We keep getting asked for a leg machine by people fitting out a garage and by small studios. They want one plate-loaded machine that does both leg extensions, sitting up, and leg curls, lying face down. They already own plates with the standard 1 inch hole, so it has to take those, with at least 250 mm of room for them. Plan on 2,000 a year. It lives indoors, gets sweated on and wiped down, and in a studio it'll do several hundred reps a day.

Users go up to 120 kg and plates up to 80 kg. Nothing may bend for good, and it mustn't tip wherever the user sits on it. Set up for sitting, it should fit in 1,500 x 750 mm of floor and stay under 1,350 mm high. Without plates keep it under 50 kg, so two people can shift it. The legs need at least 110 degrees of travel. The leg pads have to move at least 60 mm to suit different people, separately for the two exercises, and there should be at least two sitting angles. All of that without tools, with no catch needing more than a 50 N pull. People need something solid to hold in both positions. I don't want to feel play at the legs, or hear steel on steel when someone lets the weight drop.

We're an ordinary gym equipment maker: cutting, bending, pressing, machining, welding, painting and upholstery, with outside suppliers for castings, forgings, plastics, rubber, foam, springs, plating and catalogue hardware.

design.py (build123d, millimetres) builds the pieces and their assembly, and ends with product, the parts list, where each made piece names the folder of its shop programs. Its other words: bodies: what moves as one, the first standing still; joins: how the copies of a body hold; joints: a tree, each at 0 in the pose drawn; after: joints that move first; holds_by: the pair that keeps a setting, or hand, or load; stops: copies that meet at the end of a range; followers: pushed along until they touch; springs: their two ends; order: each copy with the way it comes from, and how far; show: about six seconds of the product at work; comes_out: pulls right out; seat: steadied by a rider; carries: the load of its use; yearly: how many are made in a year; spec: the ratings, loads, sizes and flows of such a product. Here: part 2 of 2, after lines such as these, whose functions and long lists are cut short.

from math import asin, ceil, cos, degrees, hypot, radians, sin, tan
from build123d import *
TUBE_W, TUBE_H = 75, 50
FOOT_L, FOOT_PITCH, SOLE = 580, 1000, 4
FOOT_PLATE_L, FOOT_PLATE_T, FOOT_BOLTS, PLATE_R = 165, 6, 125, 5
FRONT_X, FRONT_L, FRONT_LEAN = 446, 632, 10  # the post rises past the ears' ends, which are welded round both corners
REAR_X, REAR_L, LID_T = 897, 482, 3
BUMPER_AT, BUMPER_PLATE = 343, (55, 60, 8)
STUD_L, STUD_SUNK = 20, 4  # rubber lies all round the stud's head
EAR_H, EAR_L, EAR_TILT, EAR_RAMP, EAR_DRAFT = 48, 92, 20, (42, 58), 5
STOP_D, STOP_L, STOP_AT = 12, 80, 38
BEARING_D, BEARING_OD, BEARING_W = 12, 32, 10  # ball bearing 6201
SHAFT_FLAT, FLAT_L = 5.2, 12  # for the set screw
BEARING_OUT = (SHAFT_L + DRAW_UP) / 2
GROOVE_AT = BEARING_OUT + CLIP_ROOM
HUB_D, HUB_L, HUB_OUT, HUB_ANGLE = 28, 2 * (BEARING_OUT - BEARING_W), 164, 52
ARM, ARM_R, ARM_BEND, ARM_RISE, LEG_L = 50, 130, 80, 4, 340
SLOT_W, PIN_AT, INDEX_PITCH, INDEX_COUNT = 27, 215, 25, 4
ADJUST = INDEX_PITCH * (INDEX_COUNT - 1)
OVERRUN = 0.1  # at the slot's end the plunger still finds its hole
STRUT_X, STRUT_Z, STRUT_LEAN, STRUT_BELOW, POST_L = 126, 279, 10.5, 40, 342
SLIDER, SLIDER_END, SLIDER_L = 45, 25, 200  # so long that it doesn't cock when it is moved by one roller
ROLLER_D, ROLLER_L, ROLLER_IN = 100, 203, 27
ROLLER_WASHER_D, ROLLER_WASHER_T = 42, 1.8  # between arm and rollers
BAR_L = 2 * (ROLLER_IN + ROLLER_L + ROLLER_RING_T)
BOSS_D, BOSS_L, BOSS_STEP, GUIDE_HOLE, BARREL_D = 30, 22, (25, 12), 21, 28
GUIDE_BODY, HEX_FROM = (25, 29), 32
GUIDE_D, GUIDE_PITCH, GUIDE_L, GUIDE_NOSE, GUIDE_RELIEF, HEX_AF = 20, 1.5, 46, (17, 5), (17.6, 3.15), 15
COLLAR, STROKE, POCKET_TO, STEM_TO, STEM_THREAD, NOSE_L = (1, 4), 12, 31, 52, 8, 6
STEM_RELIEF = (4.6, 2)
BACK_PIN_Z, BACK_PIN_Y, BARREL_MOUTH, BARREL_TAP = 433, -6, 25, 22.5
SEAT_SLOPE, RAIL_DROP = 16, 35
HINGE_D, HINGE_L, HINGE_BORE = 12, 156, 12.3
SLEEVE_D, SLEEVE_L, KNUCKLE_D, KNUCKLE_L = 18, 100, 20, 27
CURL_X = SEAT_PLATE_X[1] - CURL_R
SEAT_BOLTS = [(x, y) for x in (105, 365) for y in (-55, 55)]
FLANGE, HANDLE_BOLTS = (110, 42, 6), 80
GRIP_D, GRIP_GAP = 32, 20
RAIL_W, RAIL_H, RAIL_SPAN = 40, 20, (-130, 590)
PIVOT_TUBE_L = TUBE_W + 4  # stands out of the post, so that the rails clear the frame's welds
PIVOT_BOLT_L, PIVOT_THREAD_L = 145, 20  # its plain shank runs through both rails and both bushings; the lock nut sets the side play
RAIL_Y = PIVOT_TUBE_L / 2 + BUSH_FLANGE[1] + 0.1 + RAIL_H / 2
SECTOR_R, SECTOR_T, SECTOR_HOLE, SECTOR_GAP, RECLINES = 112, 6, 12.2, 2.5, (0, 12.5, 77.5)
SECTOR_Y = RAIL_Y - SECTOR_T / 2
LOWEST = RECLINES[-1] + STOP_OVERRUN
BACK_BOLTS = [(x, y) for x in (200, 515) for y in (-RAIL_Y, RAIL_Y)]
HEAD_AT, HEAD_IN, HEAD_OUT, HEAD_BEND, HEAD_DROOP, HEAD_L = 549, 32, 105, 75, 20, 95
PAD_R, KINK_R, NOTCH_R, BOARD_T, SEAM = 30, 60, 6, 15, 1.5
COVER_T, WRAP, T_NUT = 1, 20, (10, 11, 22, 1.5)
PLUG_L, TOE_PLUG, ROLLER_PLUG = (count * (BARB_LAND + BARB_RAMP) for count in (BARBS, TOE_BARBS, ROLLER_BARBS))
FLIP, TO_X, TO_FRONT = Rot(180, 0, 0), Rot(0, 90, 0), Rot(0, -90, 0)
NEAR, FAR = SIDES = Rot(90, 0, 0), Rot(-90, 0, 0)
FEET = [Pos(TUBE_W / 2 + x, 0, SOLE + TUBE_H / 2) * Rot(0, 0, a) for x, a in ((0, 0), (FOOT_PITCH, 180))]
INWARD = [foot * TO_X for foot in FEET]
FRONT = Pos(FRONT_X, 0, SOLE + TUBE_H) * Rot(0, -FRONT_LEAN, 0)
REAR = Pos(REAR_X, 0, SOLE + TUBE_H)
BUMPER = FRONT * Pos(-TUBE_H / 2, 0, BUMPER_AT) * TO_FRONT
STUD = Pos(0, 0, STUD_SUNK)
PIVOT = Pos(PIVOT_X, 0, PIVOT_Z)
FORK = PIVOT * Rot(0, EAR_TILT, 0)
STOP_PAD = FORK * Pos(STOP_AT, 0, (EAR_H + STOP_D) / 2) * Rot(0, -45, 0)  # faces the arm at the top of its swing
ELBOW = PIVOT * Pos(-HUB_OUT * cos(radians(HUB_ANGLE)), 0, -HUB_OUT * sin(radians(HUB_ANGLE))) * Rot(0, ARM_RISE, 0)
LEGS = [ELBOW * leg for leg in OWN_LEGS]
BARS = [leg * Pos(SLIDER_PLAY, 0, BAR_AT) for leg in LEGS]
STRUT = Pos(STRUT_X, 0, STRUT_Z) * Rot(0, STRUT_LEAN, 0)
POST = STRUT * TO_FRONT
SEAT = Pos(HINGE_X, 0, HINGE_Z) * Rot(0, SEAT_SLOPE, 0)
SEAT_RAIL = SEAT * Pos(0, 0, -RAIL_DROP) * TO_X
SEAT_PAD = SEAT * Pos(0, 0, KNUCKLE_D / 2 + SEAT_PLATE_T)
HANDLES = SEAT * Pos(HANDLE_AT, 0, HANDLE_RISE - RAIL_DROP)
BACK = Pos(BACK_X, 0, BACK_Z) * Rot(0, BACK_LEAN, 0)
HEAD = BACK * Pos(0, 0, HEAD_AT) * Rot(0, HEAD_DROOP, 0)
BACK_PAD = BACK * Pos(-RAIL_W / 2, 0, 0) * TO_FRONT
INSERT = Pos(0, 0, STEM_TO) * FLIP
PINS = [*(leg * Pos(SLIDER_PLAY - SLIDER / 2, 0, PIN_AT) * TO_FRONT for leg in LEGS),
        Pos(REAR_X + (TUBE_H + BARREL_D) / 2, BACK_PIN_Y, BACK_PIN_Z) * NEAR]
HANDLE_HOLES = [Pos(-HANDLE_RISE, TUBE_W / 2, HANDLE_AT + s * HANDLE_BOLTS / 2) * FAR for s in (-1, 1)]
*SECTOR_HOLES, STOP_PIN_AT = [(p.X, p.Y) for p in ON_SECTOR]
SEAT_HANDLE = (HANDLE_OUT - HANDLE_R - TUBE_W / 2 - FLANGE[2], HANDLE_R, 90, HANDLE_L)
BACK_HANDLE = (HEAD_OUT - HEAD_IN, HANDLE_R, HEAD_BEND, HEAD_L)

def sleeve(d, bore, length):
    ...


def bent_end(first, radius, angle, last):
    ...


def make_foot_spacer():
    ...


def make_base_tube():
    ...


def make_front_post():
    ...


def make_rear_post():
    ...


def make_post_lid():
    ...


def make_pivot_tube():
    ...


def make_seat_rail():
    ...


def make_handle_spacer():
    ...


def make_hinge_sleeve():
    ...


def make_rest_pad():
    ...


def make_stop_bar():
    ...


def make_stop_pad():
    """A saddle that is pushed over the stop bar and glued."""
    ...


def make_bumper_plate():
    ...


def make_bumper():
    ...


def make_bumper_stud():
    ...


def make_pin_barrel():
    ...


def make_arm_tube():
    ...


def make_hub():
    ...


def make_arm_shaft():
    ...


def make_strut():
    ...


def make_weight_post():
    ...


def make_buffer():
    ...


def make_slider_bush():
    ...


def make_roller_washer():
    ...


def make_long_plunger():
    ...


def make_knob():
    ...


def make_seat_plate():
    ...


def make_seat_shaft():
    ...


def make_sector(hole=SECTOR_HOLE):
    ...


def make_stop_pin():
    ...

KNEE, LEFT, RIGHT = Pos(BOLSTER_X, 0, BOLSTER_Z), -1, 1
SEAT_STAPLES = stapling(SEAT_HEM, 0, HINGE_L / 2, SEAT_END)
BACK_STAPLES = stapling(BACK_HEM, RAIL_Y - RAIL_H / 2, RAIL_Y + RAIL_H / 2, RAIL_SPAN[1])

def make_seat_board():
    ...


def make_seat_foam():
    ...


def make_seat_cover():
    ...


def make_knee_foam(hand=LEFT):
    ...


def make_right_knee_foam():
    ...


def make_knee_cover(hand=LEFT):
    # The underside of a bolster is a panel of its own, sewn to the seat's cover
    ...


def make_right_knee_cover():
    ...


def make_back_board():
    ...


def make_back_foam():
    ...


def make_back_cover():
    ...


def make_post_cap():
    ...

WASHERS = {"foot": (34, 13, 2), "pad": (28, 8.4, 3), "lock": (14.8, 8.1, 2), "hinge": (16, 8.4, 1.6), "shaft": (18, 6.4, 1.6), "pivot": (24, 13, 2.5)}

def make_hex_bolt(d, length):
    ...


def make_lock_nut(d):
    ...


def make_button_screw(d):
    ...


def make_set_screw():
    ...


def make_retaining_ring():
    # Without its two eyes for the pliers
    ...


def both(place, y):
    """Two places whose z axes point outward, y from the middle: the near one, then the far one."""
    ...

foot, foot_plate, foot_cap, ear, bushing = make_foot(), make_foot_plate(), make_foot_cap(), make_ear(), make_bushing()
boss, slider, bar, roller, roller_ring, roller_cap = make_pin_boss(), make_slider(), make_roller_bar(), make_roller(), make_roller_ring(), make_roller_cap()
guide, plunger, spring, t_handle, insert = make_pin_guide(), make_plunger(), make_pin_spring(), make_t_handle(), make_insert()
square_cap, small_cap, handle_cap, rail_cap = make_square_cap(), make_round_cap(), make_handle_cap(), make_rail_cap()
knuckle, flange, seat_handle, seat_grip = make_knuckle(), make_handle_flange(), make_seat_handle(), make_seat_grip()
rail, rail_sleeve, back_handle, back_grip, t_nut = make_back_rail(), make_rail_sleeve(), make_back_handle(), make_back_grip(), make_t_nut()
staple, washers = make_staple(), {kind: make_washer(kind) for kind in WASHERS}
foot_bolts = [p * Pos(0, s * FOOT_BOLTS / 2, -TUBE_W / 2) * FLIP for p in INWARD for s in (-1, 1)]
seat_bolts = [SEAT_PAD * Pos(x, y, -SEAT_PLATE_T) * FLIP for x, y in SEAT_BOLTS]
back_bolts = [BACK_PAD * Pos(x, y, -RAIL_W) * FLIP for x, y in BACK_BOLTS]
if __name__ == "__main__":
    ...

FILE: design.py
    handle_bolts = [HANDLES * Pos(s * HANDLE_BOLTS / 2, 0, 0) for s in (-1, 1)]
    seat_handles = both(HANDLES * Rot(0, -SEAT_SLOPE, 0), TUBE_W / 2 + FLANGE[2])
    back_handles = both(HEAD, HEAD_IN)
    rails = [BACK * Pos(0, y, 0) for y in (-RAIL_Y, RAIL_Y)]
    under_head = Pos(0, 0, WASHERS["pad"][2] + WASHERS["lock"][2])

    assembly = Compound(children=[
        INWARD[0] * Pos(0, 0, TUBE_W / 2 + FOOT_PLATE_T) * make_base_tube(),  # Base tube-1
        *[p * Pos(0, 0, TUBE_W / 2) * Rot(0, 0, 90) * foot_plate for p in INWARD],  # Foot plate
        FRONT * make_front_post(),  # Front post-1
        REAR * make_rear_post(),  # Rear post-1
        REAR * Pos(0, 0, REAR_L) * make_post_lid(),  # Post lid-1
        BACK * NEAR * Pos(0, 0, -PIVOT_TUBE_L / 2) * make_pivot_tube(),  # Pivot tube-1
        SEAT_RAIL * make_seat_rail(),  # Seat rail-1
        SEAT * NEAR * Pos(0, 0, -SLEEVE_L / 2) * make_hinge_sleeve(),  # Hinge sleeve-1
        PINS[2] * make_pin_barrel(),  # Pin barrel-1
        *[p * ear for p in both(FORK, 0)],  # Ear
        FORK * Pos(STOP_AT, 0, (EAR_H + STOP_D) / 2) * NEAR * make_stop_bar(),  # Stop bar-1
        STOP_PAD * make_stop_pad(),  # Stop pad-1
        BUMPER * make_bumper_plate(),  # Bumper plate-1
        BUMPER * Pos(0, 0, BUMPER_PLATE[2]) * make_bumper(),  # Bumper-1
        BUMPER * Pos(0, 0, BUMPER_PLATE[2]) * STUD * make_bumper_stud(),  # Bumper stud-1
        SEAT * Pos(CURL_X, 0, TUBE_H / 2 - RAIL_DROP) * make_rest_pad(),  # Rest pad-1
        FRONT * Pos(0, 0, FRONT_L) * make_post_cap(),  # Post cap-1
        *[p * bushing for p in both(BACK, PIVOT_TUBE_L / 2)],  # Bushing
        *[p * NEAR * foot for p in FEET],  # Foot
        *[Pos(p.position) * Rot(0, 0, a) * NEAR * Pos(0, 0, FOOT_L / 2) * foot_cap for p in FEET for a in (0, 180)],  # Foot cap
        *[p * FLIP * make_foot_spacer() for p in foot_bolts],  # Foot spacer
        *[p * washers["foot"] for p in foot_bolts],  # Foot washer
        *[p * Pos(0, 0, WASHERS["foot"][2]) * make_hex_bolt(12, 100) for p in foot_bolts],  # Foot bolt
        *[p * FLIP * Pos(0, 0, TUBE_W + FOOT_PLATE_T) * make_lock_nut(12) for p in foot_bolts],  # Foot nut
        *[p * sleeve(BEARING_OD, 18.6, BEARING_W) for p in both(PIVOT, BEARING_OUT - BEARING_W)],  # Bearing outer ring
        *[p * sleeve(18.4, BEARING_D, BEARING_W) for p in both(PIVOT, BEARING_OUT - BEARING_W)],  # Bearing inner ring
        *[p * make_retaining_ring() for p in both(PIVOT, GROOVE_AT)],  # Retaining ring
        ELBOW * make_arm_tube(),  # Arm tube-1
        PIVOT * NEAR * make_hub(),  # Hub-1
        STRUT * make_strut(),  # Strut-1
        POST * make_weight_post(),  # Weight post-1
        *[leg * Pos(-ARM / 2, 0, PIN_AT) * TO_FRONT * boss for leg in LEGS],  # Pin boss
        PIVOT * NEAR * make_arm_shaft(),  # Arm shaft-1
        PIVOT * Pos(0, 0, SHAFT_FLAT + 8) * make_set_screw(),  # Set screw-1
        *[p * washers["shaft"] for p in both(PIVOT, BEARING_OUT)],  # Shaft washer
        *[p * make_button_screw(6) for p in both(PIVOT, BEARING_OUT + WASHERS["shaft"][2])],  # Shaft screw
        POST * Pos(0, 0, ARM / 2) * make_buffer(),  # Buffer-1
        *[p * square_cap for p in (*(leg * Pos(0, 0, LEG_L) for leg in LEGS), STRUT * FLIP * Pos(0, 0, STRUT_BELOW))],  # Square cap
        *[p * small_cap for p in (POST * Pos(0, 0, POST_L), *(h * FLIP for h in back_handles))],  # Round cap
        *[p * slider for p in BARS],  # Slider
        *[Pos(p.position) * NEAR * make_slider_bush() for p in BARS],  # Slider bush
        *[p * NEAR * bar for p in BARS],  # Roller bar
        *[p * roller for b in BARS for p in both(b, ROLLER_IN)],  # Roller
        *[p * roller_ring for b in BARS for p in both(b, ROLLER_IN + ROLLER_L)],  # Roller ring
        *[p * make_roller_washer() for b in BARS for p in both(Pos(b.position), ROLLER_IN - ROLLER_WASHER_T)],  # Roller washer
        *[p * roller_cap for b in BARS for p in both(b, BAR_L / 2)],  # Roller cap
        *[p * guide for p in PINS],  # Pin guide
        *[p * Pos(0, 0, COLLAR[1]) * spring for p in PINS],  # Pin spring
        *[p * plunger for p in PINS[:2]],  # Plunger
        PINS[2] * make_long_plunger(),  # Long plunger-1
        *[p * t_handle for p in PINS[:2]],  # T handle
        PINS[2] * make_knob(),  # Knob-1
        *[p * INSERT * insert for p in PINS],  # Insert
        *[SEAT_RAIL * p * FLIP * make_handle_spacer() for p in HANDLE_HOLES],  # Handle spacer
        *[p * flange for p in both(HANDLES, TUBE_W / 2)],  # Handle flange
        *[p * seat_handle for p in seat_handles],  # Seat handle
        *[p * Pos(0, 0, GRIP_GAP) * seat_grip for p in seat_handles],  # Seat grip
        *[p * FAR * Pos(0, 0, TUBE_W / 2 + FLANGE[2]) * make_hex_bolt(10, 100) for p in handle_bolts],  # Handle bolt
        *[p * NEAR * Pos(0, 0, TUBE_W / 2 + FLANGE[2]) * make_lock_nut(10) for p in handle_bolts],  # Handle nut

        *[p * bent_end(*path) * handle_cap for places, path in ((seat_handles, SEAT_HANDLE), (back_handles, BACK_HANDLE)) for p in places],  # Handle cap
        SEAT_PAD * make_seat_plate(),  # Seat plate-1
        *[p * knuckle for p in both(SEAT, HINGE_L / 2 - KNUCKLE_L)],  # Knuckle
        SEAT * NEAR * make_seat_shaft(),  # Seat shaft-1
        *[p * washers["hinge"] for p in both(SEAT, HINGE_L / 2)],  # Hinge washer
        *[p * make_button_screw(8) for p in both(SEAT, HINGE_L / 2 + WASHERS["hinge"][2])],  # Hinge screw
        SEAT_PAD * make_seat_board(),  # Seat board-1
        SEAT_PAD * make_seat_foam(),  # Seat foam-1
        SEAT_PAD * make_seat_cover(),  # Seat cover-1
        SEAT_PAD * KNEE * make_knee_foam(),  # Knee foam-1
        SEAT_PAD * KNEE * make_knee_cover(),  # Knee cover-1
        SEAT_PAD * KNEE * make_right_knee_foam(),  # Right knee foam-1
        SEAT_PAD * KNEE * make_right_knee_cover(),  # Right knee cover-1
        *[p * rail for p in rails],  # Back rail
        *[p * rail_sleeve for p in both(BACK, RAIL_Y - RAIL_H / 2)],  # Rail sleeve
        BACK * NEAR * Pos(0, 0, -SECTOR_Y - SECTOR_T) * make_sector(),  # Sector-1
        BACK * NEAR * Pos(*STOP_PIN_AT, -SECTOR_Y - SECTOR_T) * make_stop_pin(),  # Stop pin-1
        *[p * back_handle for p in back_handles],  # Back handle
        *[p * back_grip for p in both(HEAD, RAIL_Y + GRIP_GAP)],  # Back grip
        *[p * end * rail_cap for p in rails for end in (Pos(0, 0, RAIL_SPAN[0]) * FLIP, Pos(0, 0, RAIL_SPAN[1]))],  # Rail cap
        *[p * washers["pivot"] for p in both(BACK, RAIL_Y + RAIL_H / 2)],  # Pivot washer
        BACK * FAR * Pos(0, 0, RAIL_Y + RAIL_H / 2 + WASHERS["pivot"][2]) * make_hex_bolt(12, PIVOT_BOLT_L),  # Pivot bolt-1
        BACK * NEAR * Pos(0, 0, RAIL_Y + RAIL_H / 2 + WASHERS["pivot"][2]) * make_lock_nut(12),  # Pivot nut-1
        BACK_PAD * make_back_board(),  # Back board-1
        BACK_PAD * make_back_foam(),  # Back foam-1
        BACK_PAD * make_back_cover(),  # Back cover-1
        *[pad * Pos(x, y, BOARD_T) * t_nut for pad, bolts in ((SEAT_PAD, SEAT_BOLTS), (BACK_PAD, BACK_BOLTS)) for x, y in bolts],  # T-nut
        *[pad * p * staple for pad, places in ((SEAT_PAD, SEAT_STAPLES), (BACK_PAD, BACK_STAPLES)) for p in places],  # Staple
        *[p * washers["pad"] for p in seat_bolts + back_bolts],  # Pad washer
        *[p * Pos(0, 0, WASHERS["pad"][2]) * washers["lock"] for p in seat_bolts + back_bolts],  # Lock washer
        *[p * under_head * make_hex_bolt(8, 25) for p in seat_bolts],  # Seat bolt
        *[p * under_head * make_hex_bolt(8, 60) for p in back_bolts],  # Back bolt
    ])


# ---- The product
STEEL, PAINT, ZINC, BLACK = "mild steel S235", "#8d9196 paint", "zinc steel", "#1d1d1f plastic"
MADE = [
    (STEEL, PAINT, "Base tube, Foot plate, Front post, Rear post, Post lid, Pivot tube, Seat rail, Hinge sleeve, Pin barrel, Ear, Stop bar, "
     "Bumper plate, Foot, Arm tube, Hub, Strut, Pin boss, Handle flange, Seat handle, Seat plate, Knuckle, "
     "Rail sleeve, Sector, Stop pin, Back handle"),
    ("structural steel S355", PAINT, "Weight post, Back rail"),
    (STEEL, ZINC, "Slider, Roller bar, Foot spacer, Handle spacer"),
    ("steel C45", "blackened steel", "Arm shaft"),
    ("steel C45", ZINC, "Seat shaft, Plunger, Long plunger"),
    ("free-cutting steel 11SMnPb30", ZINC, "Pin guide"),
    ("spring steel", "blackened steel", "Pin spring"),
    ("phosphor bronze", "bronze", "Bushing, Slider bush"),
    ("TPE", BLACK, "Foot cap, Post cap, Square cap, Rail cap, Round cap, Handle cap, Roller cap"),  # soft, so that their barbs take up the scatter of the tubes' bores
    ("HDPE", BLACK, "Roller ring, Roller washer"),
    ("PA6-GF30", BLACK, "T handle, Knob"),
    ("rubber NR", "black rubber", "Bumper, Buffer, Rest pad, Stop pad"),
    ("foam", "#2a2a2c plastic", "Roller, Seat grip, Back grip"),
    ("foam", "#e6dcb4 plastic", "Seat foam, Knee foam, Right knee foam, Back foam"),
    ("plywood", "plywood", "Seat board, Back board"),
    ("fabric", "#262628 plastic", "Seat cover, Knee cover, Right knee cover, Back cover"),  # vinyl-coated cloth, sewn at its corners; drawn as one skin
]

BOUGHT = {
    "Foot bolt": "ISO4017 M12x100", "Pivot washer": "ISO7089 M12", "Handle bolt": "ISO4017 M10x100", "Seat bolt": "ISO4017 M8x25",
    "Back bolt": "ISO4017 M8x60", "Bumper stud": f"ISO4017 M8x{STUD_L}", "Foot nut": "ISO7040 M12", "Pivot nut": "ISO7040 M12",
    "Handle nut": "ISO7040 M10", "Shaft screw": "ISO7380 M6x16", "Hinge screw": "ISO7380 M8x16", "Set screw": "ISO4026 M8x8",
    "Hinge washer": "ISO7089 M8", "Insert": "INSERT M6x8", "Bearing outer ring": "BEARING 6201", "Bearing inner ring": "BEARING 6201",
}
HARDWARE = {
    "Foot washer": "large washer 13 x 34 x 2", "Pad washer": "large washer 8.4 x 28 x 3", "Shaft washer": "large washer ISO 7093 M6",
    "Lock washer": "split lock washer DIN 127 M8", "Retaining ring": "internal retaining ring DIN 472 32 x 1.2", "T-nut": "four-prong T-nut M8 x 11",
    "Staple": "upholstery staple 12.8 x 10", "Pivot bolt": f"short-thread hexagon bolt M12 x {PIVOT_BOLT_L} x {PIVOT_THREAD_L}, class 8.8",
}
pieces = {name: {"folder": name.lower().replace(" ", "_"), "material": material, "finish": finish}
          for material, finish, names in MADE for name in names.split(", ")}
pieces |= {name: {"bought": sold_as} for name, sold_as in BOUGHT.items()}
pieces |= {name: {"bought": sold_as, "material": "steel", "finish": ZINC} for name, sold_as in HARDWARE.items()}
pieces["Retaining ring"] |= {"flexible": True, "material": "spring steel", "finish": "blackened steel"}


def thread(d, pitch, start, end, male=False):
    return {"male": male, "d": d, "pitch": pitch, "from": [0, 0, start], "to": [0, 0, end]}


pieces["T-nut"]["threads"] = [thread(8, 1.25, T_NUT[3], -T_NUT[1])]
pieces["Pivot bolt"]["threads"] = [thread(12, 1.75, PIVOT_THREAD_L - PIVOT_BOLT_L, -PIVOT_BOLT_L, True)]
pieces["Pin guide"]["threads"] = [thread(GUIDE_D, GUIDE_PITCH, GUIDE_NOSE[1], GUIDE_BODY[1] - GUIDE_RELIEF[1], True)]
pieces["Pin boss"]["threads"] = [thread(GUIDE_D, GUIDE_PITCH, 0, BOSS_L)]
pieces["Pin barrel"]["threads"] = [thread(GUIDE_D, GUIDE_PITCH, BARREL_MOUTH - BARREL_TAP, BARREL_MOUTH)]
for name in ("Plunger", "Long plunger"):
    pieces[name]["threads"] = [thread(6, 1, STEM_TO + STEM_RELIEF[1], STEM_TO + STEM_THREAD, True)]


def n(names, *numbers):
    """The copies with these numbers, of one piece or of several."""
    return [f"{name}-{k}" for name in names.split(", ") for k in numbers]


def at(place, z=0):
    return list((place * Pos(0, 0, z)).position)


def way(place, sign=1):
    return list(Plane(place).z_dir * sign)


def joined(how, first, *others):
    return [[first, other, how] for other in others]


def put(copies, direction=None, travel=None, **more):
    step = {"put": [copies] if isinstance(copies, str) else copies}
    return step | ({"from": direction, "travel": travel} if direction else {}) | more


def group(name, *steps):
    return {"group": name, "steps": list(steps)}


UP, TO_NEAR, TO_FAR = [0, 0, 1], [0, -1, 0], [0, 1, 0]
OUTWARD = ((1, TO_NEAR), (2, TO_FAR))
PLUNGERS, PIN_HANDLES, LEVELS = ["Plunger-1", "Plunger-2", "Long plunger-1"], ["T handle-1", "T handle-2", "Knob-1"], ((1, "upper"), (2, "lower"))
KNEE_FOAMS, KNEE_COVERS = n("Knee foam, Right knee foam", 1), n("Knee cover, Right knee cover", 1)
SWING, UPRIGHT, SEAT_LIFT = 130.95, -6.3, 40.4
LOOSENED, UNSCREWED, SLIDE = 360, 360 * GUIDE_D / GUIDE_PITCH, [-OVERRUN, ADJUST + OVERRUN]
STAPLES = n("Staple", *range(1, len(SEAT_STAPLES + BACK_STAPLES) + 1))
STAPLES = {"Seat": STAPLES[:len(SEAT_STAPLES)], "Back": STAPLES[len(SEAT_STAPLES):]}


def pair(name, travel, first=0):
    """The near and the far copy, each put on from its own side."""
    return [put(f"{name}-{first + k}", side, travel) for k, side in OUTWARD]


def pop_pin(k):
    out = way(PINS[k - 1])
    return group(f"pop pin {k}", put(PLUNGERS[k - 1]), put(f"Pin spring-{k}", out, 60), put(f"Pin guide-{k}", out, 65),
                 group(f"handle {k}", put(f"Insert-{k}"), put(PIN_HANDLES[k - 1], out, 45)), put(f"@handle {k}", out, 45))


def pad(name, place, nuts, *more):
    return group(f"{name} pad", put(f"{name} board-1"), put(n("T-nut", *nuts), way(place), 20), put(f"{name} foam-1", way(place), 40),
                 put(f"{name} cover-1", way(place), 100), put(STAPLES[name], way(place, -1), 15), *more)


def pad_bolts(name, place, numbers):
    return [put(copies, way(place, -1), 70) for copies in (n("Pad washer", *numbers), n("Lock washer", *numbers), n(f"{name} bolt", 1, 2, 3, 4))]


product = {
    "name": "Leg extension and leg curl machine",
    "yearly": 2000,
    "pieces": pieces,
    "bodies": {
        "frame": ["Base tube-1"],
        "arm": ["Arm tube-1", "Hub-1", "Strut-1", "Weight post-1", "Arm shaft-1", "Set screw-1", "Buffer-1", "Round cap-1", *n("Square cap", 1, 2, 3),
                *n("Pin boss, Shaft washer, Shaft screw, Bearing inner ring", 1, 2)],
        **{f"{level} slider": [f"Slider-{k}", f"Slider bush-{k}"] for k, level in LEVELS},
        **{f"{level} rollers": [f"Roller bar-{k}", *n("Roller, Roller washer, Roller ring, Roller cap", 2 * k - 1, 2 * k)] for k, level in LEVELS},
        **{f"{level} guide": [f"Pin guide-{k}", f"Pin spring-{k}"] for k, level in LEVELS},
        **{f"{level} pin": [PLUNGERS[k - 1], PIN_HANDLES[k - 1], f"Insert-{k}"] for k, level in (*LEVELS, (3, "back"))},
        "seat": ["Seat plate-1", "Seat board-1", "Seat foam-1", "Seat cover-1", "Seat shaft-1", *STAPLES["Seat"],
                 *KNEE_FOAMS, *KNEE_COVERS, *n("Knuckle, Hinge washer, Hinge screw", 1, 2),
                 *n("T-nut, Pad washer, Lock washer, Seat bolt", 1, 2, 3, 4)],
        # The dry steel sleeves take the pivot bolt along, and it turns in the greased bronze bushings
        "back": ["Sector-1", "Stop pin-1", "Back board-1", "Back foam-1", "Back cover-1", "Pivot bolt-1", "Pivot nut-1", *STAPLES["Back"],
                 *n("Round cap", 2, 3), *n("Handle cap", 3, 4), *n("Rail cap, Back bolt", 1, 2, 3, 4),
                 *n("Back rail, Rail sleeve, Back handle, Back grip, Pivot washer", 1, 2),
                 *n("T-nut, Pad washer, Lock washer", 5, 6, 7, 8)],
    },
    "joins": [
        # MIG welds; their beads aren't drawn
        # The ears are welded while one mandrel runs through both seats
        *joined("weld", "Base tube-1", "Foot plate-1", "Foot plate-2", "Front post-1", "Rear post-1"),
        *joined("weld", "Front post-1", "Seat rail-1", "Hinge sleeve-1", "Ear-1", "Ear-2", "Bumper plate-1"),
        *joined("weld", "Rear post-1", "Seat rail-1", "Post lid-1", "Pivot tube-1", "Pin barrel-1"),
        *joined("weld", "Stop bar-1", "Ear-1", "Ear-2"),
        *joined("weld", "Arm tube-1", "Hub-1", "Strut-1", "Weight post-1", "Pin boss-1", "Pin boss-2"),
        *joined("weld", "Strut-1", "Weight post-1"),
        *joined("weld", "Seat plate-1", "Knuckle-1", "Knuckle-2"),
        *joined("weld", "Sector-1", "Back rail-2", "Stop pin-1"),
        *(j for k in (1, 2) for j in joined("weld", f"Back rail-{k}", f"Rail sleeve-{k}", f"Back handle-{k}")),  # dressed flush at the sleeves
        *([f"Handle flange-{k}", f"Seat handle-{k}", "weld"] for k in (1, 2)),
        # Push fits
        *joined("press", "Pivot tube-1", "Bushing-1", "Bushing-2"),
        *joined("press", "Front post-1", "Post cap-1"),
        *joined("press", "Arm tube-1", "Square cap-1", "Square cap-2"),
        *joined("press", "Strut-1", "Square cap-3"),
        *joined("press", "Weight post-1", "Buffer-1", "Round cap-1"),
        *(j for k in (1, 2) for j in (
            *joined("press", f"Foot-{k}", *n("Foot cap", 2 * k - 1, 2 * k)),
            *joined("press", f"Ear-{k}", f"Bearing outer ring-{k}"),
            *joined("press", f"Slider-{k}", f"Slider bush-{k}"),
            *joined("press", f"Roller bar-{k}", *n("Roller", 2 * k - 1, 2 * k), *n("Roller cap", 2 * k - 1, 2 * k)),
            *joined("press", f"Seat handle-{k}", f"Seat grip-{k}", f"Handle cap-{k}"),
            *joined("press", f"Back handle-{k}", f"Back grip-{k}", f"Handle cap-{k + 2}", f"Round cap-{k + 1}"),
            *joined("press", f"Back rail-{k}", *n("Rail cap", 2 * k - 1, 2 * k)))),
        # T-nuts are driven in and hold by four prongs, which aren't drawn
        *joined("press", "Seat board-1", *n("T-nut", 1, 2, 3, 4)),
        *joined("press", "Back board-1", *n("T-nut", 5, 6, 7, 8)),
        # Medium thread locker, which a key can undo
        *joined("glue", "Arm shaft-1", *n("Shaft screw", 1, 2)),
        *joined("glue", "Seat shaft-1", *n("Hinge screw", 1, 2)),
        ["Hub-1", "Set screw-1", "glue"], ["Bumper plate-1", "Bumper stud-1", "glue"], ["Pin barrel-1", "Pin guide-3", "glue"],
        *([plunger, f"Insert-{k}", "glue"] for k, plunger in enumerate(PLUNGERS, 1)),
        # Moulded-in parts and upholstery
        *([handle, f"Insert-{k}", "overmould"] for k, handle in enumerate(PIN_HANDLES, 1)),
        *joined("overmould", "Bumper-1", "Bumper stud-1"),
        *joined("glue", "Rest pad-1", "Seat rail-1"),
        *joined("glue", "Stop pad-1", "Stop bar-1"),
        *([f"{name} foam-1", f"{name} board-1", "glue"] for name in ("Seat", "Back")),
        *(j for filling, skin in zip(KNEE_FOAMS, KNEE_COVERS) for j in joined("glue", filling, "Seat board-1", skin)),
        *joined("sew", "Seat cover-1", *KNEE_COVERS),
    ],
    "joints": [
        {"name": "lift", "type": "hinge", "on": "frame", "moves": "arm", "at": at(PIVOT), "axis": TO_FAR, "range": [0, SWING], "holds_by": "hand"},
        *(joint for k, level in LEVELS for joint in (
            {"name": f"{level} clamp", "type": "screw", "on": "arm", "moves": f"{level} guide", "at": at(PINS[k - 1]), "axis": way(PINS[k - 1]),
             "pitch": GUIDE_PITCH, "range": [0, UNSCREWED], "comes_out": True},
            {"name": f"{level} pull", "type": "slide", "on": f"{level} guide", "moves": f"{level} pin", "at": at(PINS[k - 1]), "axis": way(PINS[k - 1]),
             "range": [0, STROKE]},
            {"name": f"{level} adjust", "type": "slide", "on": "arm", "moves": f"{level} slider", "at": at(BARS[k - 1]), "axis": way(BARS[k - 1], -1),
             "range": SLIDE, "after": {f"{level} clamp": LOOSENED, f"{level} pull": STROKE}, "holds_by": [f"Plunger-{k}", f"Slider-{k}"]},
            {"name": f"{level} roll", "type": "hinge", "on": f"{level} slider", "moves": f"{level} rollers", "at": at(BARS[k - 1]), "axis": TO_FAR})),
        {"name": "back pull", "type": "slide", "on": "frame", "moves": "back pin", "at": at(PINS[2]), "axis": TO_NEAR, "range": [0, STROKE]},
        {"name": "recline", "type": "hinge", "on": "frame", "moves": "back", "at": at(BACK), "axis": TO_FAR, "range": [UPRIGHT, LOWEST],
         "after": {"back pull": STROKE}, "holds_by": ["Long plunger-1", "Sector-1"]},
        # The seat lies by its weight and the user's; it has this range only with the back lowered
        {"name": "seat lift", "type": "hinge", "on": "frame", "moves": "seat", "at": at(SEAT), "axis": TO_NEAR, "range": [0, SEAT_LIFT]},
    ],
    "stops": [
        {"joint": "lift", "at": 0, "between": ["Arm tube-1", "Bumper-1"]},
        {"joint": "lift", "at": SWING, "between": ["Arm tube-1", "Stop pad-1"]},
        {"joint": "recline", "at": UPRIGHT, "between": ["Back cover-1", "Seat cover-1"]},
        {"joint": "recline", "at": LOWEST, "between": ["Stop pin-1", "Pin barrel-1"]},
        {"joint": "seat lift", "at": 0, "between": ["Seat plate-1", "Rest pad-1"]},
        {"joint": "seat lift", "at": SEAT_LIFT, "between": ["Seat cover-1", "Front post-1"]},
        *({"joint": f"{level} adjust", "at": end, "between": [f"Roller bar-{k}", "Arm tube-1"]} for k, level in LEVELS for end in SLIDE),
        *({"joint": f"{level} pull", "at": end, "between": [copies[k - 1], f"Pin guide-{k}"]}
          for k, level in (*LEVELS, (3, "back")) for end, copies in ((0, PIN_HANDLES), (STROKE, PLUNGERS))),
    ],
    # Both rails lift the seat; one is named
    "followers": [{"joint": "seat lift", "between": ["Seat plate-1", "Back rail-1"], "toward": -1}],
    "springs": [{"copy": f"Pin spring-{k}", "from": [holder, at(PINS[k - 1], POCKET_TO)], "to": [f"{level} pin", at(PINS[k - 1], COLLAR[1])]}
                for k, level, holder in ((1, "upper", "upper guide"), (2, "lower", "lower guide"), (3, "back", "frame"))],
    "order": [
        # Each weldment is finished and coated before anything is fitted to it
        # The T handles, knob and bumper aren't put on their inserts but moulded over them
        # Main frame
        put("Base tube-1"), put("Foot plate-1", [-1, 0, 0], 20), put("Foot plate-2", [1, 0, 0], 20),
        put("Front post-1", UP, 20), put("Rear post-1", UP, 20), put("Seat rail-1", TO_NEAR, 90),
        put("Pivot tube-1", TO_NEAR, 90), put("Post lid-1", UP, 20), put("Pin barrel-1", [1, 0, 0], 30), put("Hinge sleeve-1", TO_NEAR, 100),
        *pair("Ear", 30), put("Stop bar-1", way(FORK), 30), put("Bumper plate-1", way(BUMPER), 20),
        *pair("Bushing", 20), *(put([f"Bearing outer ring-{k}", f"Bearing inner ring-{k}"], side, 20) for k, side in OUTWARD), *pair("Retaining ring", 10),
        group("bumper", put("Bumper stud-1"), put("Bumper-1", way(BUMPER), 40)), put("@bumper", way(BUMPER), 30),
        put("Rest pad-1", way(SEAT), 20), put("Post cap-1", way(FRONT), 60), put("Stop pad-1", way(STOP_PAD), 30),
        # Feet
        *(step for k, out in ((1, [-1, 0, 0]), (2, [1, 0, 0])) for step in (
            put(f"Foot-{k}", out, 20), *pair("Foot cap", 80, 2 * k - 2), put(n("Foot spacer", 2 * k - 1, 2 * k), out, 80),
            put(n("Foot washer", 2 * k - 1, 2 * k), out, 10), put(n("Foot bolt", 2 * k - 1, 2 * k), out, 110),
            put(n("Foot nut", 2 * k - 1, 2 * k), way(INWARD[k - 1]), 25))),
        # Arm
        group("arm", put("Arm tube-1"), put("Hub-1", way(Rot(0, 90 - HUB_ANGLE, 0)), 30), *(put(f"Pin boss-{k}", way(PINS[k - 1]), 20) for k in (1, 2)),
              put("Strut-1", way(STRUT, -1), 30), put("Weight post-1", way(POST), 220),
              *(step for k in (1, 2) for step in (
                  group(f"slider {k}", put(f"Slider-{k}"), put(f"Slider bush-{k}", TO_NEAR, SLIDER + 10)),
                  put(f"@slider {k}", way(LEGS[k - 1]), SLIDER_L + 30), pop_pin(k), put(f"@pop pin {k}", way(PINS[k - 1]), 35)))),
        put("@arm", way(FORK * TO_FRONT), 100), put("Arm shaft-1", TO_NEAR, 100),
        *pair("Shaft washer", 10), *pair("Shaft screw", 25), put("Set screw-1", UP, 20),
        *(step for k in (1, 2) for step in (
            put(f"Roller bar-{k}", TO_NEAR, BAR_L), put(f"Square cap-{k}", way(LEGS[k - 1]), 25),
            *pair("Roller washer", 220, 2 * k - 2), *pair("Roller", 220, 2 * k - 2), *pair("Roller ring", 10, 2 * k - 2), *pair("Roller cap", ROLLER_PLUG + 10, 2 * k - 2))),
        put("Square cap-3", way(STRUT, -1), 25), put("Buffer-1", way(POST), POST_L), put("Round cap-1", way(POST), 25),
        # Seat handles
        put(n("Handle spacer", 1, 2), TO_FAR, 80),
        *(step for k, side in OUTWARD for step in (
            group(f"seat handle {k}", put(f"Handle flange-{k}"), put(f"Seat handle-{k}", side, 20),
                  put(f"Seat grip-{k}", along=f"Seat handle-{k}"), put(f"Handle cap-{k}", [1, 0, 0], 25)),
            put(f"@seat handle {k}", side, 30))),
        put(n("Handle bolt", 1, 2), TO_FAR, 110), put(n("Handle nut", 1, 2), TO_NEAR, 25),
        # Seat: the knee covers are sewn to the seat's cover before it is pulled on
        group("seat plate", put("Seat plate-1"), put(n("Knuckle", 1, 2), way(SEAT, -1), 20)),
        put("@seat plate", way(SEAT), 150), put("Seat shaft-1", TO_NEAR, HINGE_L + 10), *pair("Hinge washer", 10), *pair("Hinge screw", 25),
        pad("Seat", SEAT_PAD, (1, 2, 3, 4), *(put(copies, way(SEAT, -1), 50) for copies in (KNEE_FOAMS, KNEE_COVERS))),
        put("@Seat pad", way(SEAT), 150), *pad_bolts("Seat", SEAT_PAD, (1, 2, 3, 4)),

        # Back
        *(step for k, side in OUTWARD for step in (
            group(f"rail {k}", put(f"Back rail-{k}"), put(f"Rail sleeve-{k}", side, 30), put(f"Back handle-{k}", side, 40),
                  *([put("Sector-1", way(BACK * TO_X), 20), put("Stop pin-1", TO_NEAR, 20)] if k == 2 else []),
                  put(f"Back grip-{k}", along=f"Back handle-{k}"), put(f"Round cap-{k + 1}", OUTWARD[2 - k][1], 25),
                  put(f"Handle cap-{k + 2}", way(HEAD * SIDES[k - 1] * Rot(0, HEAD_BEND, 0)), 25),
                  put(f"Rail cap-{2 * k - 1}", way(BACK, -1), 25), put(f"Rail cap-{2 * k}", way(BACK), 25)),
            put(f"@rail {k}", side, 60))),
        *pair("Pivot washer", 10), put("Pivot bolt-1", TO_FAR, 150), put("Pivot nut-1", TO_NEAR, 30), pop_pin(3), put("@pop pin 3", TO_NEAR, 95),
        pad("Back", BACK_PAD, (5, 6, 7, 8)), put("@Back pad", way(BACK_PAD), 60), *pad_bolts("Back", BACK_PAD, (5, 6, 7, 8)),
    ],
    "show": [
        {"move": {"lift": 80}, "seconds": 1}, {"move": {"lift": 0}, "seconds": 1},
        {"move": {"back pull": STROKE}, "seconds": 0.3}, {"move": {"recline": RECLINES[-1]}, "seconds": 1.4}, {"move": {"back pull": 0}, "seconds": 0.3},
        {"move": {"lift": 105}, "seconds": 1}, {"move": {"lift": 0}, "seconds": 1},
    ],
    "carries": [{"on": ["Seat cover-1"], "newtons": 1350}, {"on": ["Weight post-1"], "newtons": 900}],
    "spec": {
        "size": [1345, 646, 1184],
        "grams": 44900,
        "loads": [{"on": "Back cover-1", "newtons": 800, "way": way(BACK_PAD, -1)}, {"on": "Seat handle-1", "newtons": 500, "way": UP}],
    },
}
